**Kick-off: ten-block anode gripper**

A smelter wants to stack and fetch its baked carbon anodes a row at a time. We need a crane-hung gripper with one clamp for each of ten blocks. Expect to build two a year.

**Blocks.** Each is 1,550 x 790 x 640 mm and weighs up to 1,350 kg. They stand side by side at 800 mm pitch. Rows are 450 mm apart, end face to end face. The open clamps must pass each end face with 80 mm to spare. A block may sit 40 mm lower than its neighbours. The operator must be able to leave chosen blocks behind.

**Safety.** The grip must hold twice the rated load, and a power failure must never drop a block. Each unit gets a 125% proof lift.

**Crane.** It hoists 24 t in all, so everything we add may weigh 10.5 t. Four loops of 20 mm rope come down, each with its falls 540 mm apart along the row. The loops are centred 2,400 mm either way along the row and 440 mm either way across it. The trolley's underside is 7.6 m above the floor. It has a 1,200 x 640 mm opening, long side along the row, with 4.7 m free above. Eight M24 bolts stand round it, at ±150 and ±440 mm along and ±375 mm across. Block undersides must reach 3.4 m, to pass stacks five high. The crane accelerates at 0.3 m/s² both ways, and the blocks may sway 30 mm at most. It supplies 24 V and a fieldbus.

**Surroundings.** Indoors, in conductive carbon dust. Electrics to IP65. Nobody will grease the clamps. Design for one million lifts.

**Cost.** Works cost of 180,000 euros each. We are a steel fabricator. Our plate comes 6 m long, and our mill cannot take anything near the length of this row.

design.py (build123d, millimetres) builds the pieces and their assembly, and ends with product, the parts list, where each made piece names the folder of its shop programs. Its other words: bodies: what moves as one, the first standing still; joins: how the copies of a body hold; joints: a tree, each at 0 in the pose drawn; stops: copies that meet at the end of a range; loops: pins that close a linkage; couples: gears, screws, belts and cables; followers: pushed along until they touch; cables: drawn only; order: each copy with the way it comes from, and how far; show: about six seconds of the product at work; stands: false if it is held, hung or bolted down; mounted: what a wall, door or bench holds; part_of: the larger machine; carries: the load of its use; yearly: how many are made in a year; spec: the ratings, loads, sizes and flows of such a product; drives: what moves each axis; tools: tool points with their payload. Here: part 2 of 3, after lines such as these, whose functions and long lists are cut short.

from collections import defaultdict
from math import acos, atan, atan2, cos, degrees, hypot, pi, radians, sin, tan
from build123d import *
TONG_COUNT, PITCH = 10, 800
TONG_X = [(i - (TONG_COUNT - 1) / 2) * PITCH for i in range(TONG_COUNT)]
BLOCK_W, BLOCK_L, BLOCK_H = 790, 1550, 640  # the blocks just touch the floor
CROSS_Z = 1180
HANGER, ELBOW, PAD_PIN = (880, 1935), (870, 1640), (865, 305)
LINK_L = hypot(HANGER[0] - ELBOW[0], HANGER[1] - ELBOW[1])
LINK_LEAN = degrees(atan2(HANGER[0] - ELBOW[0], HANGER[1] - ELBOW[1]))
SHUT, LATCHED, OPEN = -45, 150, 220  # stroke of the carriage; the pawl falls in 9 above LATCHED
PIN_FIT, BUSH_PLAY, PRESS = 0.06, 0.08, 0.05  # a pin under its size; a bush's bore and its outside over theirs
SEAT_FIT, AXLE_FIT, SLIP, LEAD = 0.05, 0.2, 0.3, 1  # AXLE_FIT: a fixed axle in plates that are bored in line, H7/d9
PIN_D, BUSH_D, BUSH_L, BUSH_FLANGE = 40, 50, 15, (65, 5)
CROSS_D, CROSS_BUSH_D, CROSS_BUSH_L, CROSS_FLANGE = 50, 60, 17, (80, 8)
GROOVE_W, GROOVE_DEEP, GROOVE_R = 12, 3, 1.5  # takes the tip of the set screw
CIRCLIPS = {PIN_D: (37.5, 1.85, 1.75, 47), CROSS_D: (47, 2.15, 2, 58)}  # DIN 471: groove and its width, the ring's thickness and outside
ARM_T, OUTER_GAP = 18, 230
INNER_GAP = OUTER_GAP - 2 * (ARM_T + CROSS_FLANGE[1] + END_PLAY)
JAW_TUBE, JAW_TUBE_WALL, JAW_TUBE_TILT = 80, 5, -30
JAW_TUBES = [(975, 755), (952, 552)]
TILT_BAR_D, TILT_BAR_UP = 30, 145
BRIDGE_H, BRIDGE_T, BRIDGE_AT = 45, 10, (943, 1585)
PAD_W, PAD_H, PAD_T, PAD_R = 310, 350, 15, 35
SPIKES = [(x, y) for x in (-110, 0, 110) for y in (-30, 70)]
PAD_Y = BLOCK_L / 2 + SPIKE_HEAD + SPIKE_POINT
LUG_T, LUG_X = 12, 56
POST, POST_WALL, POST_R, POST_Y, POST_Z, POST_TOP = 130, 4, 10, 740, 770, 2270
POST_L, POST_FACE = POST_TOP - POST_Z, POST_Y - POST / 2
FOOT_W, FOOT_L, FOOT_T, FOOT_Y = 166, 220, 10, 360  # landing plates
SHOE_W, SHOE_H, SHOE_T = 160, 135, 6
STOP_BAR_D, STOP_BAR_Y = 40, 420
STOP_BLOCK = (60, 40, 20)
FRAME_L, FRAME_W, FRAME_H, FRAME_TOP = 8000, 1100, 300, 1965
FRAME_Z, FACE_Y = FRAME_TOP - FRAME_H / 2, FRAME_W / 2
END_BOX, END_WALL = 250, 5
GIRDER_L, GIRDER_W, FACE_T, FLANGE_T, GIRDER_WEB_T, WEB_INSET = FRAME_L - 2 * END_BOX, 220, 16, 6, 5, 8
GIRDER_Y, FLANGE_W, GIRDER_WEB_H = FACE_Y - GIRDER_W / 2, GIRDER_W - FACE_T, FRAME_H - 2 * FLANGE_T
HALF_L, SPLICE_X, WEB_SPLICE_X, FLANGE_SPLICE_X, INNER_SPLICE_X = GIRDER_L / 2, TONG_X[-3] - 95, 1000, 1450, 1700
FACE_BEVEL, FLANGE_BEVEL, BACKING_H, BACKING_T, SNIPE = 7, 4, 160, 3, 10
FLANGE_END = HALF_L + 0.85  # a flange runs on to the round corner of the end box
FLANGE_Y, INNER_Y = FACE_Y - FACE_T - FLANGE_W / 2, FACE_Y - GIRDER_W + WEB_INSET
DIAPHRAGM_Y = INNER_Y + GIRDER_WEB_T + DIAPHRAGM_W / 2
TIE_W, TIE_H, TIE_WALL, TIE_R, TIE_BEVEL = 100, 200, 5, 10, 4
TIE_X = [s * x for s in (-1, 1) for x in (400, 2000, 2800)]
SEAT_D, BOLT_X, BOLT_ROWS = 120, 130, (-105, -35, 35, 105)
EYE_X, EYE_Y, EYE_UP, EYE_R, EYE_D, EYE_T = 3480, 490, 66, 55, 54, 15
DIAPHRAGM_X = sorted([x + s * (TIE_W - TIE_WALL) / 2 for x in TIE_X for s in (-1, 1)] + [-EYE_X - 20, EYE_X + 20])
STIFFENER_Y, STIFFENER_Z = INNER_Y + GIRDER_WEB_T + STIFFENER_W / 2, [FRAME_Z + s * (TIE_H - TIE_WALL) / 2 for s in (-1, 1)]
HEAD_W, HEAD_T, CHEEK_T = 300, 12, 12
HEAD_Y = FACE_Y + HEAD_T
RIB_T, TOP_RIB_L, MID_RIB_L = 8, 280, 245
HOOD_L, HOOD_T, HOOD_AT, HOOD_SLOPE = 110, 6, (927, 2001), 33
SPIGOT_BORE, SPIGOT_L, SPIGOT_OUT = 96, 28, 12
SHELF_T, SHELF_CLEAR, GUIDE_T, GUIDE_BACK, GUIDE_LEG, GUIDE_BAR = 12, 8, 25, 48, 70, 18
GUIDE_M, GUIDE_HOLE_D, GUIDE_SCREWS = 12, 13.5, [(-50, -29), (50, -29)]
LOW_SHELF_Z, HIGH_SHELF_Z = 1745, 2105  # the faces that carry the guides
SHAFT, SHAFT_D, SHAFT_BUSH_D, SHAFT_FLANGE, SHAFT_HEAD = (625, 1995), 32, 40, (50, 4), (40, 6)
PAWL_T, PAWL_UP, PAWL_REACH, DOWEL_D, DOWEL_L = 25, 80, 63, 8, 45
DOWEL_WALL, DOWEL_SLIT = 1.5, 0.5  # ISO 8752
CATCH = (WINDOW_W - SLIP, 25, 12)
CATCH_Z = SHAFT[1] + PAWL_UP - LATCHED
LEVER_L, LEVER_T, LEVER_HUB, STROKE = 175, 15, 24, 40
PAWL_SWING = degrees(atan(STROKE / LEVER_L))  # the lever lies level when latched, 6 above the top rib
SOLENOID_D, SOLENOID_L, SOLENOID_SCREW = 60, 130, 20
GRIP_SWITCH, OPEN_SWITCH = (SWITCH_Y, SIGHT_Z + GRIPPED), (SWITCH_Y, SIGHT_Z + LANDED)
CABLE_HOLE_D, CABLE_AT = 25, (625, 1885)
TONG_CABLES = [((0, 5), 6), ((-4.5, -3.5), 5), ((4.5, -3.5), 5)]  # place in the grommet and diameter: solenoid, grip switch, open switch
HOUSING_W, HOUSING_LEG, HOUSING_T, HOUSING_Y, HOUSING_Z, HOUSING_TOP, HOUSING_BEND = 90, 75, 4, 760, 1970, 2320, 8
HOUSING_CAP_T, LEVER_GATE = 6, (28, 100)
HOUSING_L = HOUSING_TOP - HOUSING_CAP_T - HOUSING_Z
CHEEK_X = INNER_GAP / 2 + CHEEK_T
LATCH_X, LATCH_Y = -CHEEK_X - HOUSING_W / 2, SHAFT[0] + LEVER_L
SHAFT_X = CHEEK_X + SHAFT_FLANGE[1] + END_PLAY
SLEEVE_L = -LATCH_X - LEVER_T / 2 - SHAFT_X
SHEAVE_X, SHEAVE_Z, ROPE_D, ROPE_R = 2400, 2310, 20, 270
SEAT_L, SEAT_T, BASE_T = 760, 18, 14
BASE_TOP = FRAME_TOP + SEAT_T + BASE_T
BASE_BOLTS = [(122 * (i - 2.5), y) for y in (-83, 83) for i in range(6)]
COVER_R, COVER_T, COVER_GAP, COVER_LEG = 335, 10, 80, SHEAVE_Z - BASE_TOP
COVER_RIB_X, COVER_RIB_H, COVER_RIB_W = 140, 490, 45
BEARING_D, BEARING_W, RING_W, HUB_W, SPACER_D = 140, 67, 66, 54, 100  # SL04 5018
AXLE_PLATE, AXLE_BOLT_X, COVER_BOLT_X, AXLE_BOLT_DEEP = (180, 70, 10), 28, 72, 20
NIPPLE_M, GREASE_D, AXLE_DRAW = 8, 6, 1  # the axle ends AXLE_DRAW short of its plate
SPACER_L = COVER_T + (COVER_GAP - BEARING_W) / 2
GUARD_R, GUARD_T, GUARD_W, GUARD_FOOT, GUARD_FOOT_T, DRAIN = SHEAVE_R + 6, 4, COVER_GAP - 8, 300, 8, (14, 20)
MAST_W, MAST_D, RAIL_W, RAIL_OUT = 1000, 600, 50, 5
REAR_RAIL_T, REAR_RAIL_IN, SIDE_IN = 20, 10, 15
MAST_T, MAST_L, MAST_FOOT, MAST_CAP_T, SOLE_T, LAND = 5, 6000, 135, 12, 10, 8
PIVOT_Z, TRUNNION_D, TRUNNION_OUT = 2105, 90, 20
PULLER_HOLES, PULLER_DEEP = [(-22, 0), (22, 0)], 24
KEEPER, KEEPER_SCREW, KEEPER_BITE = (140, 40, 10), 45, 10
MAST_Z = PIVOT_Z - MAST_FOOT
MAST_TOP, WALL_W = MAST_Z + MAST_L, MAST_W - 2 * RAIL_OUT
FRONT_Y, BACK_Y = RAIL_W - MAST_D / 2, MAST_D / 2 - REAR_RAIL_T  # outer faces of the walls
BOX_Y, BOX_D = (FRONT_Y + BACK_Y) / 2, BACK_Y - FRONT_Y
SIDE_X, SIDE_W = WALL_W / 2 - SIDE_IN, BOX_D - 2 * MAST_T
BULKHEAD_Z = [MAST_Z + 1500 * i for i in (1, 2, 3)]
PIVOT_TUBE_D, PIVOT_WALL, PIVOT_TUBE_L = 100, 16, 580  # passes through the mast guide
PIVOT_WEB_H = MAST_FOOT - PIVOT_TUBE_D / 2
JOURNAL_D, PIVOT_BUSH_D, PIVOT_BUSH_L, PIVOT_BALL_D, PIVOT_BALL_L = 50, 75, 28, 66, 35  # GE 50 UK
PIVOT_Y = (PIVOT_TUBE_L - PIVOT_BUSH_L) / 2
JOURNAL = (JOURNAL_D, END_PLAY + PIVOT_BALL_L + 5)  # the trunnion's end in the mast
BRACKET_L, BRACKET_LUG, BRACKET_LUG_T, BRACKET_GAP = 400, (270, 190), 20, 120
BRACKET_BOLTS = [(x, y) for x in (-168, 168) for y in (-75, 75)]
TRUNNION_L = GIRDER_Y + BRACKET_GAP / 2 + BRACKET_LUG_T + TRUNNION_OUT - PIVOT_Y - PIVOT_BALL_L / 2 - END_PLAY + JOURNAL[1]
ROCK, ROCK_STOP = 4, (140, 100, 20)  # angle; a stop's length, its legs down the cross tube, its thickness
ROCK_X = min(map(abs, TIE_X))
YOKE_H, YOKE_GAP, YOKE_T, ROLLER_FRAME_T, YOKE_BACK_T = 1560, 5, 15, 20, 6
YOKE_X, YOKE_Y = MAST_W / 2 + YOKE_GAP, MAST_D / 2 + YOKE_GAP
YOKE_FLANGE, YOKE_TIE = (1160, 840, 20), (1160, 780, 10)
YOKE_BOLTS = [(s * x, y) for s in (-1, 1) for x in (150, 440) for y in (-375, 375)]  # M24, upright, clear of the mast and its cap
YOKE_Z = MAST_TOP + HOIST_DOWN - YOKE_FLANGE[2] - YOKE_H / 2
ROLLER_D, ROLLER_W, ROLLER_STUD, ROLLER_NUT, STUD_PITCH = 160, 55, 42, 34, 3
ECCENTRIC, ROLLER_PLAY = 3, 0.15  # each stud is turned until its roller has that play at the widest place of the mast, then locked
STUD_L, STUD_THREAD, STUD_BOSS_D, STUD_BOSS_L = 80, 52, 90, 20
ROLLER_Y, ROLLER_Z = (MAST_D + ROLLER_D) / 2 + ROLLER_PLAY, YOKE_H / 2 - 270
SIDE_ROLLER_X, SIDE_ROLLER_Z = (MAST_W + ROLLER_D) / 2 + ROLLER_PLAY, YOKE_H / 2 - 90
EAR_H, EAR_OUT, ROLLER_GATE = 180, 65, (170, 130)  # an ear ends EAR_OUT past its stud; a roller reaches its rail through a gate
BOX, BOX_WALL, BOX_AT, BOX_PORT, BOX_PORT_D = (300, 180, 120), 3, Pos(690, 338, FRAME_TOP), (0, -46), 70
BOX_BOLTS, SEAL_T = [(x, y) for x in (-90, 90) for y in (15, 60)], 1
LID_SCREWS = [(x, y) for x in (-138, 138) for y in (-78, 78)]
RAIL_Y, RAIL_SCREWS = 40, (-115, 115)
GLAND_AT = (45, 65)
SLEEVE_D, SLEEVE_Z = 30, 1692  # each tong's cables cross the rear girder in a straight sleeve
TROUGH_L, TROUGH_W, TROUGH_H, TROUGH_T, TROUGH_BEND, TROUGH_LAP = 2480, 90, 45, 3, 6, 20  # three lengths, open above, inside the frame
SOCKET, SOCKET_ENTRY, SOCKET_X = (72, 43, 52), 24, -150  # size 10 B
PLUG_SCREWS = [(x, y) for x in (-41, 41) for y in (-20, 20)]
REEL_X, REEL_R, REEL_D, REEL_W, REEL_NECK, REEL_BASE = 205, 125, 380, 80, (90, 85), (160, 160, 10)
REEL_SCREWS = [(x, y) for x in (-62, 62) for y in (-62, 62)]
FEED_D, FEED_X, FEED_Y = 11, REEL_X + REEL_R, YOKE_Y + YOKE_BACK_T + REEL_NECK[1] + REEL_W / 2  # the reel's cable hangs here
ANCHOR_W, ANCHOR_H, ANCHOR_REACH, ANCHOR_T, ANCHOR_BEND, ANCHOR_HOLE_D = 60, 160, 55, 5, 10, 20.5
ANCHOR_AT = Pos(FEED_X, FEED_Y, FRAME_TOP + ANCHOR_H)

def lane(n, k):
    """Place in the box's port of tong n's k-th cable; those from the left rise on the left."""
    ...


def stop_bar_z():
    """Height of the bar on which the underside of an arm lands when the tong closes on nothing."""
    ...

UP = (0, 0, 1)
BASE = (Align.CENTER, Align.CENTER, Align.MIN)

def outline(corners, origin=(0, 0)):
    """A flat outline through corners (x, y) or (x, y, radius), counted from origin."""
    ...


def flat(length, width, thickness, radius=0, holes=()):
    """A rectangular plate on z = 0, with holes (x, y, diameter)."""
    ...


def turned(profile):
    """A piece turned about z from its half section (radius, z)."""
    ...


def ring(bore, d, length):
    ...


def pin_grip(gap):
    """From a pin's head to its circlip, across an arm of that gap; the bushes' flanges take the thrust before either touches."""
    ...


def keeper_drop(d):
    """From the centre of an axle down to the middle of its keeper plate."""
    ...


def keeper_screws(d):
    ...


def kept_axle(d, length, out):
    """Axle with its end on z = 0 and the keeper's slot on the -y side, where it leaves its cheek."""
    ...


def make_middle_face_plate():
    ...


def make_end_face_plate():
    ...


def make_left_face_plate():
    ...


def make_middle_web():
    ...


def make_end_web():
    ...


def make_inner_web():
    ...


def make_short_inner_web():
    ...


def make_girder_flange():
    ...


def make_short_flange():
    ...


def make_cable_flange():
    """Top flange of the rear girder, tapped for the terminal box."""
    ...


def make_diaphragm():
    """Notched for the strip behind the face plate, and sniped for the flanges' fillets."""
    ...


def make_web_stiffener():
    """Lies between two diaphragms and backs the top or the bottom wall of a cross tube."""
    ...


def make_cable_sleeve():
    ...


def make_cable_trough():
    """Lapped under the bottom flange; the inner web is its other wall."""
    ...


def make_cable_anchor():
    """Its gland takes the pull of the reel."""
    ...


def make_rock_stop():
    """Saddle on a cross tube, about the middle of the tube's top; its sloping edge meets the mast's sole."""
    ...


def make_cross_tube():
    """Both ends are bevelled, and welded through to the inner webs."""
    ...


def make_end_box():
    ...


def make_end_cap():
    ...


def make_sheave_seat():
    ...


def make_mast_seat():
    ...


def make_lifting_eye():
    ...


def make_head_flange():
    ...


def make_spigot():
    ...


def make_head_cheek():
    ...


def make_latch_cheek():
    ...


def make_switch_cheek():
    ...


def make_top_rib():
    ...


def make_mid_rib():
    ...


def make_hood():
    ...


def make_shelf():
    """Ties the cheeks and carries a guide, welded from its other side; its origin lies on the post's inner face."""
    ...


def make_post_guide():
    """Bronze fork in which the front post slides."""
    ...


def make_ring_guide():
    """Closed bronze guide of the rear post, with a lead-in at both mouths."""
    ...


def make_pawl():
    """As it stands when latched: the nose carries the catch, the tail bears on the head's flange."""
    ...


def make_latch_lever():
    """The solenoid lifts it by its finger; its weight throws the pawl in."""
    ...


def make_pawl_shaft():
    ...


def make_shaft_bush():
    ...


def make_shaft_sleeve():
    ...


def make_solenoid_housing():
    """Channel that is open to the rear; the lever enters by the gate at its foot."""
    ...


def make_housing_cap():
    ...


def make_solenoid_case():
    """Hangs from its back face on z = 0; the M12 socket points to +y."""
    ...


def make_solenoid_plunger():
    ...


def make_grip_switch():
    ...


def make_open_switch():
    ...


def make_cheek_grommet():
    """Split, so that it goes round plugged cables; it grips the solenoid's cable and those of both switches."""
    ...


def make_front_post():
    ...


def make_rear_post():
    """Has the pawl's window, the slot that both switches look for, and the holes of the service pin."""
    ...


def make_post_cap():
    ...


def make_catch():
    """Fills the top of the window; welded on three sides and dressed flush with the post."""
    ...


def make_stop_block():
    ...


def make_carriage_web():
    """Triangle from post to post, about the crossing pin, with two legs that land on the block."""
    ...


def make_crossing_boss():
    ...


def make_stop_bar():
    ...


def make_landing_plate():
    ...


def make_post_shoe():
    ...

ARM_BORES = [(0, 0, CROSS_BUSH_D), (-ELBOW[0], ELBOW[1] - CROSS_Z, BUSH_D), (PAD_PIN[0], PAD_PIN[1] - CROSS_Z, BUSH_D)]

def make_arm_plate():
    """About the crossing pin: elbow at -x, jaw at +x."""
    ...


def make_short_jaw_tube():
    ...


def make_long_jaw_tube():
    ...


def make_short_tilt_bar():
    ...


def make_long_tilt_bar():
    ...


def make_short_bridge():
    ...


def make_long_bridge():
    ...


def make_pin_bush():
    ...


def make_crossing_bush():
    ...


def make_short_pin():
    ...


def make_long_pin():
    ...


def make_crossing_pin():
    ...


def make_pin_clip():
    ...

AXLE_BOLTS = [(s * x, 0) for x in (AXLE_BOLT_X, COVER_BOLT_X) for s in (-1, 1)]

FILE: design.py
def make_rope_guard():
    """Rolled half ring under the sheave, with two holes that let the dust out."""
    with BuildPart() as guard:
        with BuildSketch():
            Circle(GUARD_R + GUARD_T)
            Circle(GUARD_R, mode=Mode.SUBTRACT)
            Rectangle(3 * GUARD_R, 3 * GUARD_R, align=(Align.CENTER, Align.MIN), mode=Mode.SUBTRACT)
        extrude(amount=GUARD_W)
        with BuildSketch(Plane.XZ):
            with Locations(*[(0, GUARD_W / 2 + s * DRAIN[1]) for s in (-1, 1)]):
                Circle(DRAIN[0] / 2)
        extrude(amount=2 * GUARD_R, mode=Mode.SUBTRACT)
    return guard.part


def make_guard_foot():
    """Stands on the sheave's seat and cradles the guard; about the sheave's centre."""
    drop = SHEAVE_Z - FRAME_TOP - SEAT_T
    with BuildPart() as foot:
        with BuildSketch():
            with Locations((0, -drop)):
                Rectangle(GUARD_FOOT, 55, align=(Align.CENTER, Align.MIN))
            Circle(GUARD_R + GUARD_T, mode=Mode.SUBTRACT)
        extrude(amount=GUARD_FOOT_T)
    return foot.part


def make_keeper():
    return flat(*KEEPER, 4, [(s * KEEPER_SCREW, 0, 11) for s in (-1, 1)])


# ================================================================ mast and guide
def make_mast_wall():
    return flat(WALL_W, MAST_L, MAST_T, holes=[(0, MAST_FOOT - MAST_L / 2, PIVOT_TUBE_D + 0.4)])


def make_mast_side():
    return flat(SIDE_W, MAST_L, MAST_T)


def window_plate(length, width, thickness, window, radius, corner=0):
    with BuildPart() as plate:
        add(flat(length, width, thickness, corner))
        with BuildSketch():
            RectangleRounded(*window, radius)
        extrude(amount=thickness, mode=Mode.SUBTRACT)
    return plate.part


MAST_WINDOW = (2 * (SIDE_X - MAST_T) - 140, SIDE_W - 140)


def make_mast_bulkhead():
    return window_plate(2 * (SIDE_X - MAST_T), SIDE_W, MAST_T, MAST_WINDOW, 80)


def make_mast_sole():
    """Spreads the thrust of the rock stops into the walls."""
    return window_plate(WALL_W, BOX_D + 2 * LAND, SOLE_T, MAST_WINDOW, 80, 10)


def make_mast_rail():
    """Front rail: its face and its outer side are tracks."""
    return flat(RAIL_W, RAIL_W, MAST_L)


def make_rear_rail():
    return flat(RAIL_W, REAR_RAIL_T, MAST_L)


def make_mast_cap():
    """Overhangs the sides, and lands on the guide only if the hoist runs past its lower limit."""
    return window_plate(2 * (YOKE_X + 35), BOX_D + 2 * LAND, MAST_CAP_T, MAST_WINDOW, 80, 10)


def make_pivot_tube():
    """Has a shouldered seat at each end for a spherical bearing."""
    r, bore, seat, z = PIVOT_TUBE_D / 2, PIVOT_TUBE_D / 2 - PIVOT_WALL, PIVOT_BUSH_D / 2, PIVOT_TUBE_L / 2
    half = [(r, z), (seat + LEAD, z), (seat, z - LEAD), (seat, z - PIVOT_BUSH_L), (bore, z - PIVOT_BUSH_L)]
    return turned(half + [(x, -z) for x, z in half[::-1]])


def make_pivot_web():
    """Ties the pivot tube to the sole, so that thrust along the tube does not bend the mast's walls."""
    return flat(SIDE_W, PIVOT_WEB_H, MAST_T)


def make_pivot_bush():
    """Outer ring of a spherical bearing, which forgives two brackets that are out of line."""
    with BuildPart() as outer:
        Cylinder(PIVOT_BUSH_D / 2 + 0.01, PIVOT_BUSH_L)
        chamfer(outer.edges().filter_by(GeomType.CIRCLE), LEAD)
        Sphere(PIVOT_BALL_D / 2 + 0.03, mode=Mode.SUBTRACT)
    return outer.part


def make_pivot_ball():
    with BuildPart() as ball:
        Sphere(PIVOT_BALL_D / 2)
        Cylinder(PIVOT_BALL_D, PIVOT_BALL_L, mode=Mode.INTERSECT)
        Hole(JOURNAL_D / 2)
    return ball.part


def make_trunnion():
    """Has two M12 holes for a puller."""
    with BuildPart() as trunnion:
        add(kept_axle(TRUNNION_D, TRUNNION_L - JOURNAL[1], TRUNNION_OUT))
        with Locations((0, 0, -TRUNNION_L)):
            Cylinder((JOURNAL[0] - SEAT_FIT) / 2, JOURNAL[1], align=BASE)
        chamfer(trunnion.edges().sort_by(Axis.Z)[0], 2 * LEAD)
        with Locations(*PULLER_HOLES):
            Hole(12 / 2, PULLER_DEEP)
    return trunnion.part


def make_bracket_base():
    return flat(BRACKET_L, GIRDER_W, BASE_T, 10, [(x, y, 18) for x, y in BRACKET_BOLTS])


def make_bracket_lug():
    x, foot = BRACKET_LUG[0] / 2, BASE_TOP - PIVOT_Z
    with BuildPart() as lug:
        extrude(outline([(-x, foot), (x, foot), (x, foot + BRACKET_LUG[1], 30), (-x, foot + BRACKET_LUG[1], 30)]), BRACKET_LUG_T, dir=UP)
        Hole(TRUNNION_D / 2)
        with Locations(*keeper_screws(TRUNNION_D)):
            Hole(10 / 2)
    return lug.part


YOKE_STUDS = [(s * ROLLER_Y, t * ROLLER_Z) for t in (-1, 1) for s in (-1, 1)]
SIDE_STUDS = [(s * SIDE_ROLLER_X, t * SIDE_ROLLER_Z) for s in (-1, 1) for t in (-1, 1)]


def quartered(corners):
    """The outline whose corners in the first quarter are given, from the x axis round to the y axis."""
    half = corners + [(-x, *rest) for x, *rest in corners[::-1]]
    return outline(half + [(x, -y, *rest) for x, y, *rest in half[::-1]])


def make_yoke_side():
    """Carries four face rollers. The ears of the roller frame and the side rollers pass through the notches at its -x side."""
    ear, waist, top = ROLLER_Y + EAR_OUT, YOKE_Y + ROLLER_FRAME_T + LAND, YOKE_H / 2
    with BuildPart() as side:
        with BuildSketch():
            add(quartered([(waist, ROLLER_Z - 240, 200), (ear, ROLLER_Z - 90, 60), (ear, ROLLER_Z + 90, 60), (YOKE_TIE[1] / 2 - LAND, top)]))
            add(quartered([(230, 340, 200), (50, top - 110, 80)]), mode=Mode.SUBTRACT)
            with Locations(*[(-YOKE_Y - ROLLER_FRAME_T - SLIP + EAR_H / 2, s * top) for s in (-1, 1)]):
                RectangleRounded(EAR_H, 2 * (EAR_H + 8), 8, mode=Mode.SUBTRACT)
            with Locations(*YOKE_STUDS):
                Circle(ROLLER_STUD / 2, mode=Mode.SUBTRACT)
        extrude(amount=YOKE_T)
    return side.part


def yoke_wall(ear):
    """Front or back of the guide, between its sides, with a gate for each face roller; its ends reach out to ear."""
    x, (deep, high), top = YOKE_X, ROLLER_GATE, YOKE_H / 2
    gate = [(x, ROLLER_Z - high / 2), (x - deep, ROLLER_Z - high / 2, 30), (x - deep, ROLLER_Z + high / 2, 30), (x, ROLLER_Z + high / 2)]
    return quartered(gate + ([(x, top - EAR_H, 6), (ear, top - EAR_H, 30), (ear, top, 30)] if ear > x else [(x, top)]))


def make_roller_frame():
    """Front wall of the guide: a shear panel whose four ears carry the side rollers."""
    with BuildPart() as frame:
        with BuildSketch():
            add(yoke_wall(SIDE_ROLLER_X + EAR_OUT))
            add(quartered([(380, 250, 120), (170, YOKE_H / 2 - 150, 80)]), mode=Mode.SUBTRACT)
            with Locations(*SIDE_STUDS):
                Circle(ROLLER_STUD / 2, mode=Mode.SUBTRACT)
        extrude(amount=ROLLER_FRAME_T)
    return frame.part


def make_yoke_back():
    """Its middle band carries the cable reel and the supply socket."""
    with BuildPart() as back:
        with BuildSketch():
            add(yoke_wall(YOKE_X))
            with Locations((0, -400), (0, 400)):
                RectangleRounded(540, 540, 80, mode=Mode.SUBTRACT)
            for middle, screws, d in ((REEL_X, REEL_SCREWS, 6), (SOCKET_X, PLUG_SCREWS, 5)):
                with Locations(*[(x - middle, y) for x, y in screws]):
                    Circle(d / 2, mode=Mode.SUBTRACT)
        extrude(amount=YOKE_BACK_T)
    return back.part


def yoke_ring(length, width, thickness):
    return window_plate(length, width, thickness, (2 * YOKE_X, 2 * YOKE_Y), YOKE_GAP, 30)


def make_yoke_flange():
    """Bolts to the crane's trolley with eight M24."""
    with BuildPart() as flange:
        add(yoke_ring(*YOKE_FLANGE))
        with Locations(*YOKE_BOLTS):
            Hole(26 / 2)
    return flange.part


def make_yoke_tie():
    """Keeps the lower end of the guide square."""
    return yoke_ring(*YOKE_TIE)


def make_stud_boss():
    """Lengthens a stud's seat past its plain shank, and stiffens the plate round it."""
    return ring(ROLLER_STUD, STUD_BOSS_D, STUD_BOSS_L)


def make_roller_stud():
    """Shoulder on z = 0 and shank below, with a socket to turn it by; the roller's seat above lies ECCENTRIC toward +x."""
    r, w = (ROLLER_STUD - SEAT_FIT) / 2, ROLLER_W
    with BuildPart() as stud:
        add(turned([(0, -STUD_L), (ROLLER_STUD / 2 - 2, -STUD_L), (ROLLER_STUD / 2, 2 - STUD_L), (ROLLER_STUD / 2, STUD_THREAD - STUD_L), (r, STUD_THREAD - STUD_L), (r, 0), (0, 0)]))
        with Locations((ECCENTRIC, 0)):
            add(turned([(0, 0), (40, 0), (40, 4), (34, 4), (34, w - 3), (40, w - 3), (40, w + 1), (0, w + 1)]))
        with BuildSketch(Plane.XY.offset(-STUD_L)):
            RegularPolygon(17 / 2, 6, major_radius=False)
        extrude(amount=14, mode=Mode.SUBTRACT)
    return stud.part


def make_roller():
    r, w = ROLLER_D / 2, ROLLER_W
    return turned([(40.2, 1), (r - 1, 1), (r, 2), (r, w), (r - 1, w + 1), (40.2, w + 1), (40.2, w - 3.1), (34.05, w - 3.1), (34.05, 4.1), (40.2, 4.1)])


def make_roller_nut():
    return hex_nut(ROLLER_STUD, 65, ROLLER_NUT)


# ================================================================ bought parts
def hex_bolt(d, length, across, head):
    with BuildPart() as bolt:
        with BuildSketch():
            RegularPolygon(across / 2, 6, major_radius=False)
        extrude(amount=head)
        with BuildSketch():
            Circle(d / 2)
        extrude(amount=-length)
    return bolt.part


def hex_nut(d, across, height):
    with BuildPart() as nut:
        with BuildSketch():
            RegularPolygon(across / 2, 6, major_radius=False)
            Circle(d / 2, mode=Mode.SUBTRACT)
        extrude(amount=height)
    return nut.part


def cap_screw(d, length, head, key):
    with BuildPart() as screw:
        add(turned([(0, -length), (d / 2, -length), (d / 2, 0), (head / 2, 0), (head / 2, d), (0, d)]))
        with BuildSketch(Plane.XY.offset(d)):
            RegularPolygon(key / 2, 6, major_radius=False)
        extrude(amount=-0.55 * d, mode=Mode.SUBTRACT)
    return screw.part


def set_screw(d, length):
    with BuildPart() as screw:
        add(turned([(0, -length), (d / 2 - 0.6, -length), (d / 2, 0.6 - length), (d / 2, 0), (0, 0)]))
        with BuildSketch():
            RegularPolygon(d / 4, 6, major_radius=False)
        extrude(amount=-0.39 * length, mode=Mode.SUBTRACT)
    return screw.part


def make_dowel():
    """Slotted spring pin, 8.5 across when free, as it sits in its hole."""
    r, bore = (DOWEL_D + PRESS) / 2, DOWEL_D / 2 - DOWEL_WALL
    with BuildPart() as dowel:
        add(turned([(bore, 0), (r - 0.8, 0), (r, 0.8), (r, DOWEL_L - 0.8), (r - 0.8, DOWEL_L), (bore, DOWEL_L)]))
        Box(DOWEL_D, DOWEL_SLIT, DOWEL_L, align=(Align.MIN, Align.CENTER, Align.MIN), mode=Mode.SUBTRACT)
    return dowel.part


def make_gland():
    with BuildPart() as gland:
        add(turned([(6, -8), (10, -8), (10, 7), (13, 7), (13, 22), (9.5, 28), (6, 28)]))
        with BuildSketch():
            RegularPolygon(12, 6, major_radius=False)
            Circle(6, mode=Mode.SUBTRACT)
        extrude(amount=4)
    return gland.part


def make_terminal_box():
    with BuildPart() as box:
        add(flat(*BOX, 6))
        with BuildSketch(Plane.XY.offset(BOX_WALL)):
            Rectangle(BOX[0] - 2 * BOX_WALL, BOX[1] - 2 * BOX_WALL)
            with Locations(*LID_SCREWS):
                Rectangle(20, 20, mode=Mode.SUBTRACT)
            with Locations(*[(x, RAIL_Y) for x in RAIL_SCREWS]):
                Rectangle(16, 16, mode=Mode.SUBTRACT)
        extrude(amount=10, mode=Mode.SUBTRACT)
        with BuildSketch(Plane.XY.offset(BOX_WALL + 10)):
            Rectangle(BOX[0] - 2 * BOX_WALL, BOX[1] - 2 * BOX_WALL)
            with Locations(*LID_SCREWS):
                Rectangle(20, 20, mode=Mode.SUBTRACT)
        extrude(amount=BOX[2], mode=Mode.SUBTRACT)
        with Locations(*[(x, y, BOX[2]) for x, y in LID_SCREWS]):
            Hole(6 / 2, 18)
        with Locations(*[(x, RAIL_Y, BOX_WALL + 10) for x in RAIL_SCREWS]):
            Hole(5 / 2, 11)
        with Locations(*BOX_BOLTS):
            Hole(6.6 / 2)
        with Locations(BOX_PORT):
            Hole(BOX_PORT_D / 2)
        with Locations(Plane((-BOX[0] / 2, *GLAND_AT), z_dir=(-1, 0, 0))):
            Hole(20 / 2, BOX_WALL)
    return box.part


def make_entry_plate():
    """Snaps into the box's floor; each membrane seals and holds one cable."""
    r = BOX_PORT_D / 2
    with BuildPart() as plate:
        add(turned([(0, -2), (r + 1.5, -2), (r + 1.5, 0), (r, 0), (r, BOX_WALL), (r + 4, BOX_WALL), (r + 4, BOX_WALL + 4), (0, BOX_WALL + 4)]))
        for k, (_, d) in enumerate(TONG_CABLES):
            with Locations(*[lane(n + 1, k) for n in range(TONG_COUNT)]):
                Hole(d / 2)
    return plate.part


def make_bonded_seal():
    return turned([(3.35, 0), (5.5, 0), (5.5, SEAL_T), (3.35, SEAL_T)])


def make_box_lid():
    return flat(BOX[0], BOX[1], BOX_WALL, 6, [(x, y, 6.6) for x, y in LID_SCREWS])


def make_io_station():
    """Fieldbus coupler, output and input slices and terminals, on their own length of 35 mm rail."""
    with BuildPart() as station:
        add(flat(250, 35, 1.5, holes=[(x, 0, 5.5) for x in RAIL_SCREWS]))
        with BuildSketch(Plane.XY.offset(1.5)):
            with Locations((-78, 0)):
                Rectangle(44, 80)
            with Locations(*[(-48 + 13 * i, 0) for i in range(12)]):
                Rectangle(12, 80)
        extrude(amount=65)
    return station.part


def make_supply_socket():
    """Surface housing with an M20 entry at its +x end."""
    with BuildPart() as socket:
        add(flat(93, 52, 4, 4, [(x, y, 5.5) for x, y in PLUG_SCREWS]))
        Box(*SOCKET, align=BASE)
        with Locations((0, 0, SOCKET[2])):
            Box(62, 32, 16, mode=Mode.SUBTRACT)
        with Locations(Plane((SOCKET[0] / 2, 0, SOCKET_ENTRY), z_dir=(1, 0, 0))):
            Hole(20 / 2, 24)
    return socket.part


def make_cable_reel():
    """Fixed part: foot on z = 0, neck with the slip rings and an M20 entry toward +x, and the axle."""
    r, neck, end = REEL_NECK[0] / 2, REEL_NECK[1] - 1, REEL_NECK[1] + REEL_W + 1
    with BuildPart() as reel:
        add(flat(*REEL_BASE, 12, [(x, y, 6.6) for x, y in REEL_SCREWS]))
        add(turned([(0, 0), (r, 0), (r, neck), (20, neck), (20, end), (30, end), (30, end + 6), (0, end + 6)]))
        with Locations(Plane((0, 0, SOCKET_ENTRY), z_dir=(1, 0, 0))):
            Cylinder(13, r + 15, align=BASE)
        with Locations(Plane((r + 15, 0, SOCKET_ENTRY), z_dir=(1, 0, 0))):
            Hole(FEED_D / 2, 25)
    return reel.part


def make_reel_drum():
    """The spring lies in its core."""
    core, rim, z = REEL_R - FEED_D / 2, REEL_D / 2, REEL_NECK[1]
    return turned([(20.1, z), (rim, z), (rim, z + 3), (core, z + 3), (core, z + REEL_W - 3), (rim, z + REEL_W - 3), (rim, z + REEL_W), (20.1, z + REEL_W)])


def make_anode_block():
    with BuildPart() as block:
        Box(BLOCK_W, BLOCK_L, BLOCK_H, align=BASE)
        chamfer(block.edges().filter_by(Axis.Z), 25)
        chamfer(block.faces().sort_by(Axis.Z)[-1].edges(), 35)
    return block.part


# ================================================================ where each copy stands
PLACES = defaultdict(list)  # piece: the place of each copy
COPIES = defaultdict(list)  # (body, piece): names of its copies
STEPS = defaultdict(dict)  # stage of assembly: {(piece, its way out): names}
SIDES = {"rear": Location(), "front": Rotation(0, 0, 180)}
BOTH = (-1, 1)
TONGS = range(1, TONG_COUNT + 1)


def across(x, y=0, z=0, turn=0):
    """A plate that stands across the row: its x along y, its y upward, its thickness toward +x."""
    return Plane((x, y, z), x_dir=(0, 1, 0), z_dir=(1, 0, 0)).location * Rotation(0, 0, turn)


def facing(x, y, z, way=1):
    """A plate that stands along the row, its y upward, its thickness toward way * y."""
    return Plane((x, y, z), x_dir=(-way, 0, 0), z_dir=(0, way, 0)).location


def pointing(x, y, z, way):
    return Plane((x, y, z), z_dir=way).location


class Stage:
    """A stage of assembly that works on one body, with places counted from origin."""

    def __init__(self, name, body, origin=Location()):
        self.name, self.body, self.origin = name, body, origin

    def fit(self, piece, spots, travel=100, way=UP, then=(), singly=False):
        """Places copies of a piece. Each leaves its place by travel along way, and then by further moves, all in its own axes.
        Copies that touch each other go in singly."""
        names = []
        for spot in spots if isinstance(spots, list) else [spots]:
            place = self.origin * spot
            PLACES[piece].append(place)
            names.append(f"{piece}-{len(PLACES[piece])}")
            moves = tuple(tuple(round(v, 2) + 0 for v in (place * Location(move)).position - place.position) for move in (Vector(way).normalized() * travel, *map(Vector, then)))
            STEPS[self.name].setdefault((names[-1] if singly else piece, moves), []).append(names[-1])
        COPIES[self.body, piece] += names
        return names


JOINS = []  # welds are MAG fillets, but for the butt and groove welds of the girders, their seats, the cross tubes and the catch


def join(these, those, how="weld"):
    """Joins each of these to each of those."""
    JOINS.extend([a, b, how] for a in these for b in those)


def pair(these, those, how="weld"):
    """Joins these to those in turn."""
    JOINS.extend([a, those[k % len(those)], how] for k, a in enumerate(these))


DOWN, SIDEWAYS, FORWARD, BACK = (0, 0, -1), (1, 0, 0), (0, 1, 0), (0, -1, 0)


def splice(girder, spot, way, *lengths):
    """One plate of a girder, butt-welded from its lengths (piece, start, end); one that runs backward is turned end for end.
    Gives {name: its two ends along the row}."""
    spans = {}
    for piece, start, end in lengths:
        name, = girder.fit(piece, spot * Pos((start + end) / 2, 0) * Rotation(0, 0, 180 * (start > end)), 250, way, singly=True)
        join(list(spans)[-1:], [name])
        spans[name] = sorted((girder.origin * spot * Pos(x, 0)).position.X for x in (start, end))
    return spans


def seam(these, those):
    """Welds two spliced plates together wherever their lengths lie side by side."""
    for name, (start, end) in these.items():
        join([name], [other for other, (a, b) in those.items() if a < end and start < b])


def weld_on(names, *plates):
    """Welds each of these copies to that length of each spliced plate on which it stands."""
    for name in names:
        piece, k = name.rsplit("-", 1)
        x = PLACES[piece][int(k) - 1].position.X
        for plate in plates:
            seam({name: (x, x)}, plate)


def place_girder(side, turn):
    """The cross tubes pull on the inner web, so the stiffeners and the diaphragms are welded to it first, from both sides, and the diaphragms then to the face plate and the top flange.
    The bottom flange closes the girder. The troughs follow the cross tubes, whose lower seams they hide."""
    wall, web, girder = (Stage(f"{side} {stage}", "frame", turn) for stage in ("face", "web", "girder"))
    y, rear = FACE_Y - FACE_T, side == "rear"
    face = splice(wall, facing(0, y, FRAME_Z), UP, ("Left face plate", -HALF_L, -SPLICE_X), ("Middle face plate", -SPLICE_X, SPLICE_X), ("End face plate", SPLICE_X, HALF_L))
    strip = splice(wall, facing(0, y - BACKING_T, FRAME_Z), DOWN, ("End web", -WEB_SPLICE_X, -HALF_L), ("Middle web", -WEB_SPLICE_X, WEB_SPLICE_X), ("End web", WEB_SPLICE_X, HALF_L))
    inner = splice(web, facing(0, INNER_Y, FRAME_Z), DOWN, ("Inner web", -HALF_L, INNER_SPLICE_X), ("Short inner web", INNER_SPLICE_X, HALF_L))
    stiffeners = {x: web.fit("Web stiffener", [Pos(x, STIFFENER_Y, z - FLANGE_T / 2) for z in STIFFENER_Z], 100, FORWARD) for x in TIE_X}
    diaphragms = web.fit("Diaphragm", [across(x - FLANGE_T / 2, DIAPHRAGM_Y, FRAME_Z) for x in DIAPHRAGM_X], 250, SIDEWAYS)
    for tie, names in stiffeners.items():
        weld_on(names, inner)
        join(names, [name for name, x in zip(diaphragms, DIAPHRAGM_X) if abs(x - tie) < TIE_W])
    short = ("Short flange", FLANGE_SPLICE_X, FLANGE_END)
    top = splice(girder, Pos(0, FLANGE_Y, FRAME_TOP - FLANGE_T), UP, ("Cable flange" if rear else "Girder flange", -FLANGE_END, FLANGE_SPLICE_X), short)
    weld_on(diaphragms, inner, face, top)
    sleeves = girder.fit("Cable sleeve", [facing(x, FACE_Y - LEAD, SLEEVE_Z, -1) for x in TONG_X], 250) if rear else []
    bottom = splice(girder, Pos(0, FLANGE_Y, FRAME_TOP - FRAME_H + FLANGE_T) * Rotation(0, 180, 0), UP, ("Girder flange", -FLANGE_END, FLANGE_SPLICE_X), short)
    for these, those in ((strip, face), (bottom, face), (top, face), (inner, bottom), (inner, top)):
        seam(these, those)
    weld_on(sleeves, face, inner)
    weld_on(girder.fit("Sheave seat", [Pos(s * SHEAVE_X, GIRDER_Y, FRAME_TOP) for s in BOTH]) + girder.fit("Mast seat", Pos(0, GIRDER_Y, FRAME_TOP)), top, face)
    weld_on(girder.fit("Lifting eye", [facing(s * EYE_X, EYE_Y - EYE_T / 2, FRAME_TOP + EYE_UP) for s in BOTH], 100, FORWARD), top)
    if rear:
        heel = Pos(0, FACE_Y - GIRDER_W + TROUGH_LAP - TROUGH_W, FRAME_TOP - FRAME_H - TROUGH_T)
        weld_on(Stage("troughs", "frame").fit("Cable trough", [heel * Pos(k * (TROUGH_L + 10), 0) for k in (-1, 0, 1)], 100, DOWN), bottom)
        weld_on(girder.fit("Cable anchor", ANCHOR_AT * Pos(0, -ANCHOR_REACH) * Rotation(0, 180, 0), 100, DOWN), top)
    return face, inner, top, bottom


def place_frame():
    faces, webs, tops, bottoms = zip(*[place_girder(side, turn) for side, turn in SIDES.items()])
    ties = Stage("cross tubes", "frame").fit("Cross tube", [facing(x, -INNER_Y, FRAME_Z) for x in TIE_X], 100, DOWN)
    weld_on(ties, *webs)
    frame = Stage("frame ends", "frame")
    for s in BOTH:
        x = s * (FRAME_L - END_BOX) / 2
        box = frame.fit("End box", facing(x, END_WALL - FACE_Y, FRAME_Z), 100, (-s, 0, 0))
        join(frame.fit("End cap", [facing(x, t * (FACE_Y - END_WALL), FRAME_Z, t) for t in BOTH]), box)
        for plate in faces + webs + tops + bottoms:  # welded all round; the box's round corners form the grooves for the flanges
            seam({box[0]: (x - END_BOX, x + END_BOX)}, plate)
        under_walls = (FRONT_Y + ROCK_STOP[2] / 2, BACK_Y - ROCK_STOP[2] / 2)
        join(frame.fit("Rock stop", [facing(s * ROCK_X, y + s * ROCK_STOP[2] / 2, FRAME_Z + TIE_H / 2, -s) for y in under_walls], 150, FORWARD), [ties[TIE_X.index(s * ROCK_X)]])

def place_sheave(name, at):
    """Housing, sheave and axle; at is the middle of the axle, with +y outward."""
    cover, lift = Stage(f"{name} housing", "frame", at), BASE_TOP - SHEAVE_Z
    base = cover.fit("Sheave base", Pos(0, 0, lift - BASE_T))
    inner = cover.fit("Inner cover", facing(0, -COVER_GAP / 2, 0, -1), 100, FORWARD)
    rim = cover.fit("Cover rim", facing(0, -COVER_GAP / 2, 0), 200)
    outer = cover.fit("Outer cover", facing(0, COVER_GAP / 2, 0), 100, FORWARD)
    ribs = [cover.fit("Cover rib", [Rotation(0, 0, turn) * across(s * COVER_RIB_X - COVER_T / 2, COVER_GAP / 2 + COVER_T, lift) for s in BOTH], 100, SIDEWAYS) for turn in (0, 180)]
    join(inner + outer, base + rim)
    join(ribs[0], outer + base)
    join(ribs[1], inner + base)
    wheel, hub = Stage(f"{name} wheel", name, at), Stage(f"{name} wheel", "frame", at)
    sheave = wheel.fit("Sheave", facing(0, 0, 0))
    outer_ring = wheel.fit("Bearing outer ring", facing(0, 0, 0))
    join(outer_ring, sheave, "press")
    hub.fit("Bearing inner ring", facing(0, 0, 0))
    join(wheel.fit("Snap ring", [facing(0, s * HUB_W / 2, 0, s) for s in BOTH], 20), outer_ring, "snap")
    block = Stage(f"{name} block", "frame", at)
    face = facing(0, -COVER_GAP / 2 - COVER_T, 0, -1)
    block.fit("Sheave axle", face * Pos(0, 0, -AXLE_DRAW), 200, DOWN)
    block.fit("Bearing spacer", face * Pos(0, 0, -SPACER_L), 40)
    block.fit("Grease nipple", face * Pos(0, 0, -AXLE_DRAW), 30)
    block.fit("Axle plate", face, 40)
    block.fit("Keeper bolt", [face * Pos(x, y, AXLE_PLATE[2]) for x, y in AXLE_BOLTS], 40)
    Stage("sheave bolts", "frame", at).fit("Seat bolt", [Pos(x, y, lift) for x, y in BASE_BOLTS], 60)
    guard = Stage("rope guards", "frame", at)
    foot = guard.fit("Guard foot", facing(0, -GUARD_FOOT_T / 2, 0), 100, FORWARD)
    join(guard.fit("Rope guard", facing(0, -GUARD_W / 2, 0), 100, FORWARD) + [nearest("frame", "Sheave seat", at)], foot)


def nearest(body, piece, at):
    """The copy of a piece that stands nearest to a place, seen from above."""
    gaps = [place.position - at.position for place in PLACES[piece]]
    return min(zip(COPIES[body, piece], gaps), key=lambda copy: hypot(copy[1].X, copy[1].Y))[0]


def place_mast():
    mast, middle = Stage("mast", "mast"), MAST_Z + MAST_L / 2
    front = mast.fit("Mast wall", facing(0, FRONT_Y + MAST_T, middle, -1))
    bulkheads = mast.fit("Mast bulkhead", [Pos(0, BOX_Y, z) for z in BULKHEAD_Z], 100, FORWARD)
    sides = mast.fit("Mast side", [Pos(0, BOX_Y) * turn * across(SIDE_X - MAST_T, 0, middle) for turn in SIDES.values()])
    back = mast.fit("Mast wall", facing(0, BACK_Y - MAST_T, middle))
    tube = mast.fit("Pivot tube", facing(0, 0, PIVOT_Z), 750)
    join(mast.fit("Mast rail", [Pos(s * (MAST_W - RAIL_W) / 2, FRONT_Y - RAIL_W / 2, MAST_Z) for s in BOTH], 100, BACK), front)
    join(mast.fit("Rear rail", [Pos(s * ((MAST_W - RAIL_W) / 2 - REAR_RAIL_IN), BACK_Y + REAR_RAIL_T / 2, MAST_Z) for s in BOTH], 100, FORWARD), back)
    join(sides + tube, front + back)
    join(bulkheads, front + sides)
    web = mast.fit("Pivot web", across(-MAST_T / 2, BOX_Y, MAST_Z + PIVOT_WEB_H / 2), 150, BACK)
    cap, sole = mast.fit("Mast cap", Pos(0, BOX_Y, MAST_TOP)), mast.fit("Mast sole", Pos(0, BOX_Y, MAST_Z - SOLE_T), 100, DOWN)
    join(cap + sole, front + back + sides)
    join(web, tube + front + back + sole)
    seats = [facing(0, s * PIVOT_Y, PIVOT_Z, s) for s in BOTH]
    pair(Stage("pivot bearings", "mast").fit("Pivot bush", seats, 60), tube, "press")
    Stage("pivot bearings", "frame").fit("Pivot ball", seats, 60)
    for side, turn in SIDES.items():
        bracket = Stage(f"{side} bracket", "frame", turn * Pos(0, GIRDER_Y, 0))
        base = bracket.fit("Bracket base", Pos(0, 0, BASE_TOP - BASE_T))
        join(bracket.fit("Bracket lug", [facing(0, y, PIVOT_Z) for y in (-BRACKET_GAP / 2 - BRACKET_LUG_T, BRACKET_GAP / 2)], 100, FORWARD), base)
        Stage("bracket bolts", "frame", bracket.origin).fit("Seat bolt", [Pos(x, y, BASE_TOP) for x, y in BRACKET_BOLTS], 60)
        foot, face = Stage(f"{side} trunnion", "frame", bracket.origin), facing(0, BRACKET_GAP / 2 + BRACKET_LUG_T, PIVOT_Z)
        foot.fit("Trunnion", face * Pos(0, 0, TRUNNION_OUT), TRUNNION_L + 70)
        foot.fit("Keeper", face * Pos(0, -keeper_drop(TRUNNION_D), 0), 130, SIDEWAYS)
        foot.fit("Keeper bolt", [face * Pos(x, y, KEEPER[2]) for x, y in keeper_screws(TRUNNION_D)], 40)


ROLLERS = {}  # body: a place on its axis
REEL_AT = facing(REEL_X, YOKE_Y + YOKE_BACK_T, YOKE_Z)
SOCKET_AT = facing(SOCKET_X, YOKE_Y + YOKE_BACK_T, YOKE_Z) * Rotation(0, 0, 180)


def place_roller(origin, way, outward, plate, thickness):
    """A roller on its stud in a plate of the yoke. The stud's throw points up, midway in its range of setting."""
    seat, name = Pos(0, 0, YOKE_Z) * Plane(origin, x_dir=UP, z_dir=way).location, f"roller {len(ROLLERS) + 1}"
    ROLLERS[name] = seat * Pos(ECCENTRIC, 0)
    behind = seat * Pos(0, 0, -thickness - STUD_BOSS_L)
    join(Stage("yoke", "crane").fit("Stud boss", behind, 40, DOWN), [plate])
    away = [(seat.inverse() * Location(seat.position + Vector(outward) * ROLLER_D * 2)).position]
    Stage("rollers", "crane").fit("Roller stud", seat, STUD_L + 5, then=away)
    Stage("rollers", name).fit("Roller", ROLLERS[name], STUD_L + 5, then=away)
    Stage("roller nuts", "crane").fit("Roller nut", behind * Pos(0, 0, -ROLLER_NUT), 60, DOWN)


def place_guide():
    yoke = Stage("yoke", "crane", Pos(0, 0, YOKE_Z))
    front = yoke.fit("Roller frame", facing(0, -YOKE_Y, 0, -1))
    sides = yoke.fit("Yoke side", across(-YOKE_X - YOKE_T), 200, DOWN) + yoke.fit("Yoke side", across(YOKE_X), 200)
    back = yoke.fit("Yoke back", facing(0, YOKE_Y, 0), 200)
    join(front + back, sides)
    join(yoke.fit("Yoke flange", Pos(0, 0, YOKE_H / 2)) + yoke.fit("Yoke tie", Pos(0, 0, -YOKE_H / 2 - YOKE_TIE[2]), 100, DOWN), front + back + sides)
    for s, side in zip(BOTH, sides):
        for y, z in YOKE_STUDS:
            place_roller((s * YOKE_X, y, z), (-s, 0, 0), (0, y / abs(y), 0), side, YOKE_T)
    for x, z in SIDE_STUDS:
        place_roller((x, -YOKE_Y, z), FORWARD, (x / abs(x), 0, 0), front[0], ROLLER_FRAME_T)
    Stage("reel", "crane").fit("Cable reel", REEL_AT)
    Stage("reel", "reel").fit("Reel drum", REEL_AT)
    supply = Stage("supply", "crane")
    for x, y in REEL_SCREWS:
        supply.fit("Reel bolt", REEL_AT * Pos(x, y, REEL_BASE[2]), 25, then=[(0, 4 * y, 0), (0, 0, 200)], singly=True)
    supply.fit("Supply socket", SOCKET_AT)
    supply.fit("Small screw", [SOCKET_AT * Pos(x, y, 4) for x, y in PLUG_SCREWS], 70)
    supply.fit("Cable gland", SOCKET_AT * pointing(SOCKET[0] / 2, 0, SOCKET_ENTRY, SIDEWAYS), 30)


def place_electrics():
    box = Stage("electrics", "frame", BOX_AT)
    shell = box.fit("Terminal box", Pos())
    join(box.fit("Entry plate", Pos(BOX_PORT), 150), shell, "snap")
    box.fit("Bonded seal", [Pos(x, y, BOX_WALL) for x, y in BOX_BOLTS], 150)
    box.fit("Box bolt", [Pos(x, y, BOX_WALL + SEAL_T) for x, y in BOX_BOLTS], 150)
    box.fit("Cable gland", pointing(-BOX[0] / 2, *GLAND_AT, (-1, 0, 0)), 30)
    box.fit("Gland nut", across(BOX_WALL - BOX[0] / 2, *GLAND_AT), 30, then=[(0, 100, 0)])
    box.fit("IO station", Pos(0, RAIL_Y, BOX_WALL + 10), 150)
    box.fit("Small screw", [Pos(x, RAIL_Y, BOX_WALL + 11.5) for x in RAIL_SCREWS], 150)
    box.fit("Box lid", Pos(0, 0, BOX[2]))
    box.fit("Cap screw", [Pos(x, y, BOX[2] + BOX_WALL) for x, y in LID_SCREWS], 40)
    anchor = Stage("electrics", "frame", ANCHOR_AT)
    anchor.fit("Cable gland", Pos(), 30)
    anchor.fit("Gland nut", Pos(0, 0, -ANCHOR_T - 3), 30, DOWN, [(0, 70, 0), (0, 0, 500)])


def bushes(stage, piece, plates, gap, y, z):
    """A pair of bushes, pressed into two plates from between them."""
    pair(stage.fit(piece, [pointing(s * gap / 2, y, z, (-s, 0, 0)) for s in BOTH], 40), plates, "press")


def lock_pin(stage, piece, spot, gap, d=PIN_D):
    """A headed pin in its boss, its circlip, and the set screw that bears in its groove."""
    kind, length = ("Pin", 16) if d == PIN_D else ("Crossing", 20)
    names = stage.fit(piece, spot, 300)
    join(stage.fit(f"{kind} clip", spot * Pos(0, 0, -pin_grip(gap) / 2 - CIRCLIPS[d][2]), 20, DOWN), names, "snap")
    stage.fit(f"{kind} screw", spot * Rotation(0, 90, 0) * Pos(0, 0, d / 2 - GROOVE_DEEP + length), 60)


def place_head(n, side, at):
    head, rear = Stage(f"{side} heads", "frame", at), side == "rear"
    flange = head.fit("Head flange", facing(0, FACE_Y, FRAME_Z))
    join(head.fit("Spigot", facing(0, FACE_Y - SPIGOT_OUT, FRAME_Z), 50), flange)
    cheeks = [head.fit(piece, across(x, *HANGER), 100, SIDEWAYS)[0]
              for piece, x in zip(("Switch cheek", "Latch cheek") if rear else ("Head cheek",) * 2, (-CHEEK_X, CHEEK_X - CHEEK_T))]
    join(cheeks, flange)
    for piece, z in (("Mid rib", FRAME_Z), ("Top rib", FRAME_TOP - RIB_T / 2)):
        ribs = head.fit(piece, [Pos(s * CHEEK_X, HEAD_Y, z) * Rotation(0, 90 - 90 * s, 0) * Pos(0, 0, -RIB_T / 2) for s in BOTH], 80, SIDEWAYS)
        pair(ribs, cheeks)
        join(ribs, flange)
    shelves = [Pos(0, POST_FACE, LOW_SHELF_Z) * Rotation(0, 180, 0), Pos(0, POST_FACE, HIGH_SHELF_Z)]
    join(head.fit("Shelf", [spot * Pos(0, 0, -SHELF_T) for spot in shelves], 150), cheeks)
    join(head.fit("Hood", Pos(0, *HOOD_AT) * Rotation(-HOOD_SLOPE, 0, 0) * Pos(0, -HOOD_L / 2, -HOOD_T)), cheeks)
    if rear:
        housing = head.fit("Solenoid housing", Pos(LATCH_X, HOUSING_Y, HOUSING_Z), 100, (-1, 0, 0))
        join(housing, cheeks[:1])
        join(head.fit("Housing cap", Pos(LATCH_X, HOUSING_Y + HOUSING_LEG / 2, HOUSING_Z + HOUSING_L)), housing)
    fitted = Stage(f"{side} head fittings", "frame", at)
    bushes(fitted, "Pin bush", cheeks, INNER_GAP, *HANGER)
    fitted.fit("Ring guide" if rear else "Post guide", shelves, 120)
    fitted.fit("Guide screw", [spot * Pos(x, y, GUIDE_T) for spot in shelves for x, y in GUIDE_SCREWS], 100)
    Stage("head bolts", "frame", at).fit("Head bolt", [facing(s * BOLT_X, HEAD_Y, FRAME_Z + z) for s in BOTH for z in BOLT_ROWS], 50)
    if rear:
        place_latch(n, at, fitted, cheeks)


def place_latch(n, at, fitted, cheeks):
    pair(fitted.fit("Shaft bush", [pointing(s * CHEEK_X, *SHAFT, (s, 0, 0)) for s in BOTH], 40), cheeks, "press")
    latch = Stage("pawls", f"pawl {n}", at)
    pawl_at, lever_at = across(0, *SHAFT, PAWL_SWING), across(LATCH_X, *SHAFT, PAWL_SWING)
    pawl = latch.fit("Pawl", pawl_at * Pos(0, 0, -PAWL_T / 2), 400, (cos(radians(40)), -sin(radians(40)), 0))
    lever = latch.fit("Latch lever", lever_at * Pos(0, 0, -LEVER_T / 2), 14, (-1, 0, 0), [(-240, 110, 0)])
    latch.fit("Shaft sleeve", pawl_at * Pos(0, 0, -SHAFT_X - SLEEVE_L), 200, FORWARD)
    latch.fit("Pawl shaft", pawl_at * Pos(0, 0, SHAFT_X), 330)
    dowels = latch.fit("Dowel", [spot * Pos(0, 0, -DOWEL_L / 2) for spot in (pawl_at * Rotation(0, -90, 0), lever_at * Rotation(-90, 0, 0))], 80)
    pair(dowels, pawl + lever, "press")
    back = Pos(LATCH_X, LATCH_Y, HOUSING_Z + HOUSING_L)
    Stage("solenoids", "frame", at).fit("Solenoid case", back, 120, FORWARD)
    Stage("solenoids", f"plunger {n}", at).fit("Solenoid plunger", back, 120, FORWARD)
    wiring = Stage("wiring", "frame", at)
    wiring.fit("Cap screw", [back * Pos(s * SOLENOID_SCREW, 0, HOUSING_CAP_T) for s in BOTH], 40)
    wiring.fit("Grip switch", pointing(-CHEEK_X, *GRIP_SWITCH, (-1, 0, 0)), 80)
    wiring.fit("Open switch", pointing(-CHEEK_X, *OPEN_SWITCH, (-1, 0, 0)), 80)
    join(wiring.fit("Cheek grommet", across(-CHEEK_X, *CABLE_AT), 60, DOWN), cheeks[:1], "snap")


def place_carriage(n, at):
    carriage, centre = Stage("carriages", f"carriage {n}", at), across(0, 0, CROSS_Z, 90)
    posts = carriage.fit("Rear post", Pos(0, POST_Y, POST_Z)) + carriage.fit("Front post", Pos(0, -POST_Y, POST_Z))
    join(carriage.fit("Catch", facing(0, POST_FACE, CATCH_Z + CATCH[1] / 2), 60, DOWN), posts[:1])
    webs = carriage.fit("Carriage web", [turn * across(POST / 2, 0, CROSS_Z) for turn in SIDES.values()])
    join(webs, posts)
    join(carriage.fit("Crossing boss", centre, 200), webs)
    join(carriage.fit("Stop bar", [across(0, s * STOP_BAR_Y, stop_bar_z()) for s in BOTH], 260), webs)
    join(carriage.fit("Landing plate", [Pos(0, s * FOOT_Y, BLOCK_H) for s in BOTH], 60, DOWN), webs)
    pair(carriage.fit("Post cap", [Pos(0, s * POST_Y, POST_TOP) for s in (1, -1)]), posts)
    pair(carriage.fit("Post shoe", [facing(0, s * (POST_Y + POST / 2), POST_Z + SHOE_H / 2, s) for s in (1, -1)]), posts)
    pair(carriage.fit("Stop block", [facing(0, s * POST_FACE, LOW_SHELF_Z - GUIDE_T - OPEN - STOP_BLOCK[1] / 2, -s) for s in (1, -1)]), posts)
    lock_pin(Stage("crossing pins", carriage.body, at), "Crossing pin", centre, OUTER_GAP, CROSS_D)


# The inner arm has its jaw at the rear and its elbow in front; the outer arm straddles it the other way round.
ARMS = {"rear": ("inner", "Short", INNER_GAP), "front": ("outer", "Long", OUTER_GAP)}
OTHER = {"rear": "front", "front": "rear"}


def place_arm(n, side, at):
    name, size, gap = ARMS[side]
    arm = Stage(f"{name} arms", f"{name} arm {n}", at)
    plates = arm.fit("Arm plate", across(-gap / 2 - ARM_T, 0, CROSS_Z), 100, DOWN)
    members = arm.fit(f"{size} jaw tube", [across(-gap / 2, y, z, JAW_TUBE_TILT) for y, z in JAW_TUBES])
    members += arm.fit(f"{size} tilt bar", across(0, PAD_PIN[0], PAD_PIN[1] + TILT_BAR_UP))
    members += arm.fit(f"{size} bridge", facing(0, -BRIDGE_AT[0], BRIDGE_AT[1]), 100, DOWN)
    plates += arm.fit("Arm plate", across(gap / 2, 0, CROSS_Z))
    join(members, plates)
    for y, z, d in ARM_BORES:
        bushes(arm, "Pin bush" if d == BUSH_D else "Crossing bush", plates, gap, y, z + CROSS_Z)


def place_pad(n, side, at):
    pad, (_, size, gap), centre = Stage(f"{side} pads", f"{side} pad {n}", at), ARMS[side], across(0, *PAD_PIN)
    face = facing(0, PAD_Y, PAD_PIN[1], -1)
    plate = pad.fit("Pad plate", face * Pos(0, 0, -PAD_T))
    lugs = pad.fit("Pad lug", [centre * Pos(0, 0, x) for x in (-LUG_X - LUG_T, LUG_X)], 100, SIDEWAYS)
    join(plate + pad.fit(f"{size} boss", centre, 260), lugs)
    pad.fit("Spike", [face * Pos(x, y) for x, y in SPIKES], 40)
    lock_pin(Stage("pad pins", pad.body, at), f"{size} pin", centre, gap)


def place_link(n, side, at):
    link, (_, size, gap) = Stage(f"{side} links", f"{side} link {n}", at), ARMS[OTHER[side]]
    top = across(0, *HANGER, -LINK_LEAN)
    foot = top * Pos(0, -LINK_L)
    channel = link.fit("Link", top)
    join(link.fit("Short boss", top, 220) + link.fit(f"{size} boss", foot, 220), channel)
    lock_pin(Stage("hanger pins", link.body, at), "Short pin", top, INNER_GAP)
    lock_pin(Stage("elbow pins", link.body, at), f"{size} pin", foot, gap)


SHEAVES = {f"{side} {end} sheave": Pos(s * SHEAVE_X, 0, SHEAVE_Z) * turn * Pos(0, GIRDER_Y, 0) for side, turn in SIDES.items() for end, s in (("left", -1), ("right", 1))}

place_frame()
place_mast()
place_guide()
place_electrics()
for name, at in SHEAVES.items():
    place_sheave(name, at)
for n in TONGS:
    at = Pos(TONG_X[n - 1], 0, 0)
    place_carriage(n, at)
    for side, turn in SIDES.items():
        for place in (place_head, place_arm, place_pad, place_link):
            place(n, side, at * turn)
    Stage("blocks", f"block {n}", at).fit("Anode block", Pos(), 700, DOWN)


def copies(piece, shape):
    return [place * shape for place in PLACES[piece]]


if __name__ == "__main__":
    assembly = Compound(children=[
        *copies("Middle face plate", make_middle_face_plate()),  # Middle face plate
        *copies("End face plate", make_end_face_plate()),  # End face plate
        *copies("Left face plate", make_left_face_plate()),  # Left face plate
        *copies("Middle web", make_middle_web()),  # Middle web
        *copies("End web", make_end_web()),  # End web
        *copies("Inner web", make_inner_web()),  # Inner web
        *copies("Short inner web", make_short_inner_web()),  # Short inner web
        *copies("Girder flange", make_girder_flange()),  # Girder flange
        *copies("Short flange", make_short_flange()),  # Short flange
        *copies("Cable flange", make_cable_flange()),  # Cable flange
        *copies("Diaphragm", make_diaphragm()),  # Diaphragm
        *copies("Web stiffener", make_web_stiffener()),  # Web stiffener
        *copies("Cable sleeve", make_cable_sleeve()),  # Cable sleeve
        *copies("Cable trough", make_cable_trough()),  # Cable trough
        *copies("Cable anchor", make_cable_anchor()),  # Cable anchor
        *copies("Cross tube", make_cross_tube()),  # Cross tube
        *copies("Rock stop", make_rock_stop()),  # Rock stop
        *copies("End box", make_end_box()),  # End box
        *copies("End cap", make_end_cap()),  # End cap
        *copies("Sheave seat", make_sheave_seat()),  # Sheave seat
        *copies("Mast seat", make_mast_seat()),  # Mast seat
        *copies("Lifting eye", make_lifting_eye()),  # Lifting eye
        *copies("Head flange", make_head_flange()),  # Head flange
        *copies("Spigot", make_spigot()),  # Spigot
        *copies("Head cheek", make_head_cheek()),  # Head cheek
        *copies("Latch cheek", make_latch_cheek()),  # Latch cheek
        *copies("Switch cheek", make_switch_cheek()),  # Switch cheek
        *copies("Top rib", make_top_rib()),  # Top rib
        *copies("Mid rib", make_mid_rib()),  # Mid rib
        *copies("Hood", make_hood()),  # Hood
        *copies("Shelf", make_shelf()),  # Shelf
        *copies("Post guide", make_post_guide()),  # Post guide
        *copies("Ring guide", make_ring_guide()),  # Ring guide
        *copies("Pawl", make_pawl()),  # Pawl
        *copies("Latch lever", make_latch_lever()),  # Latch lever
        *copies("Pawl shaft", make_pawl_shaft()),  # Pawl shaft
        *copies("Shaft bush", make_shaft_bush()),  # Shaft bush
        *copies("Shaft sleeve", make_shaft_sleeve()),  # Shaft sleeve
        *copies("Solenoid housing", make_solenoid_housing()),  # Solenoid housing
        *copies("Housing cap", make_housing_cap()),  # Housing cap
        *copies("Solenoid case", make_solenoid_case()),  # Solenoid case
        *copies("Solenoid plunger", make_solenoid_plunger()),  # Solenoid plunger
        *copies("Grip switch", make_grip_switch()),  # Grip switch
        *copies("Open switch", make_open_switch()),  # Open switch
        *copies("Cheek grommet", make_cheek_grommet()),  # Cheek grommet
        *copies("Front post", make_front_post()),  # Front post
        *copies("Rear post", make_rear_post()),  # Rear post
        *copies("Post cap", make_post_cap()),  # Post cap
        *copies("Catch", make_catch()),  # Catch
        *copies("Stop block", make_stop_block()),  # Stop block
        *copies("Carriage web", make_carriage_web()),  # Carriage web
        *copies("Crossing boss", make_crossing_boss()),  # Crossing boss
        *copies("Stop bar", make_stop_bar()),  # Stop bar
        *copies("Landing plate", make_landing_plate()),  # Landing plate
        *copies("Post shoe", make_post_shoe()),  # Post shoe
        *copies("Arm plate", make_arm_plate()),  # Arm plate
        *copies("Short jaw tube", make_short_jaw_tube()),  # Short jaw tube
        *copies("Long jaw tube", make_long_jaw_tube()),  # Long jaw tube
        *copies("Short tilt bar", make_short_tilt_bar()),  # Short tilt bar
        *copies("Long tilt bar", make_long_tilt_bar()),  # Long tilt bar
        *copies("Short bridge", make_short_bridge()),  # Short bridge
        *copies("Long bridge", make_long_bridge()),  # Long bridge
        *copies("Pin bush", make_pin_bush()),  # Pin bush
        *copies("Crossing bush", make_crossing_bush()),  # Crossing bush
        *copies("Short pin", make_short_pin()),  # Short pin
        *copies("Long pin", make_long_pin()),  # Long pin
        *copies("Crossing pin", make_crossing_pin()),  # Crossing pin
        *copies("Pin clip", make_pin_clip()),  # Pin clip
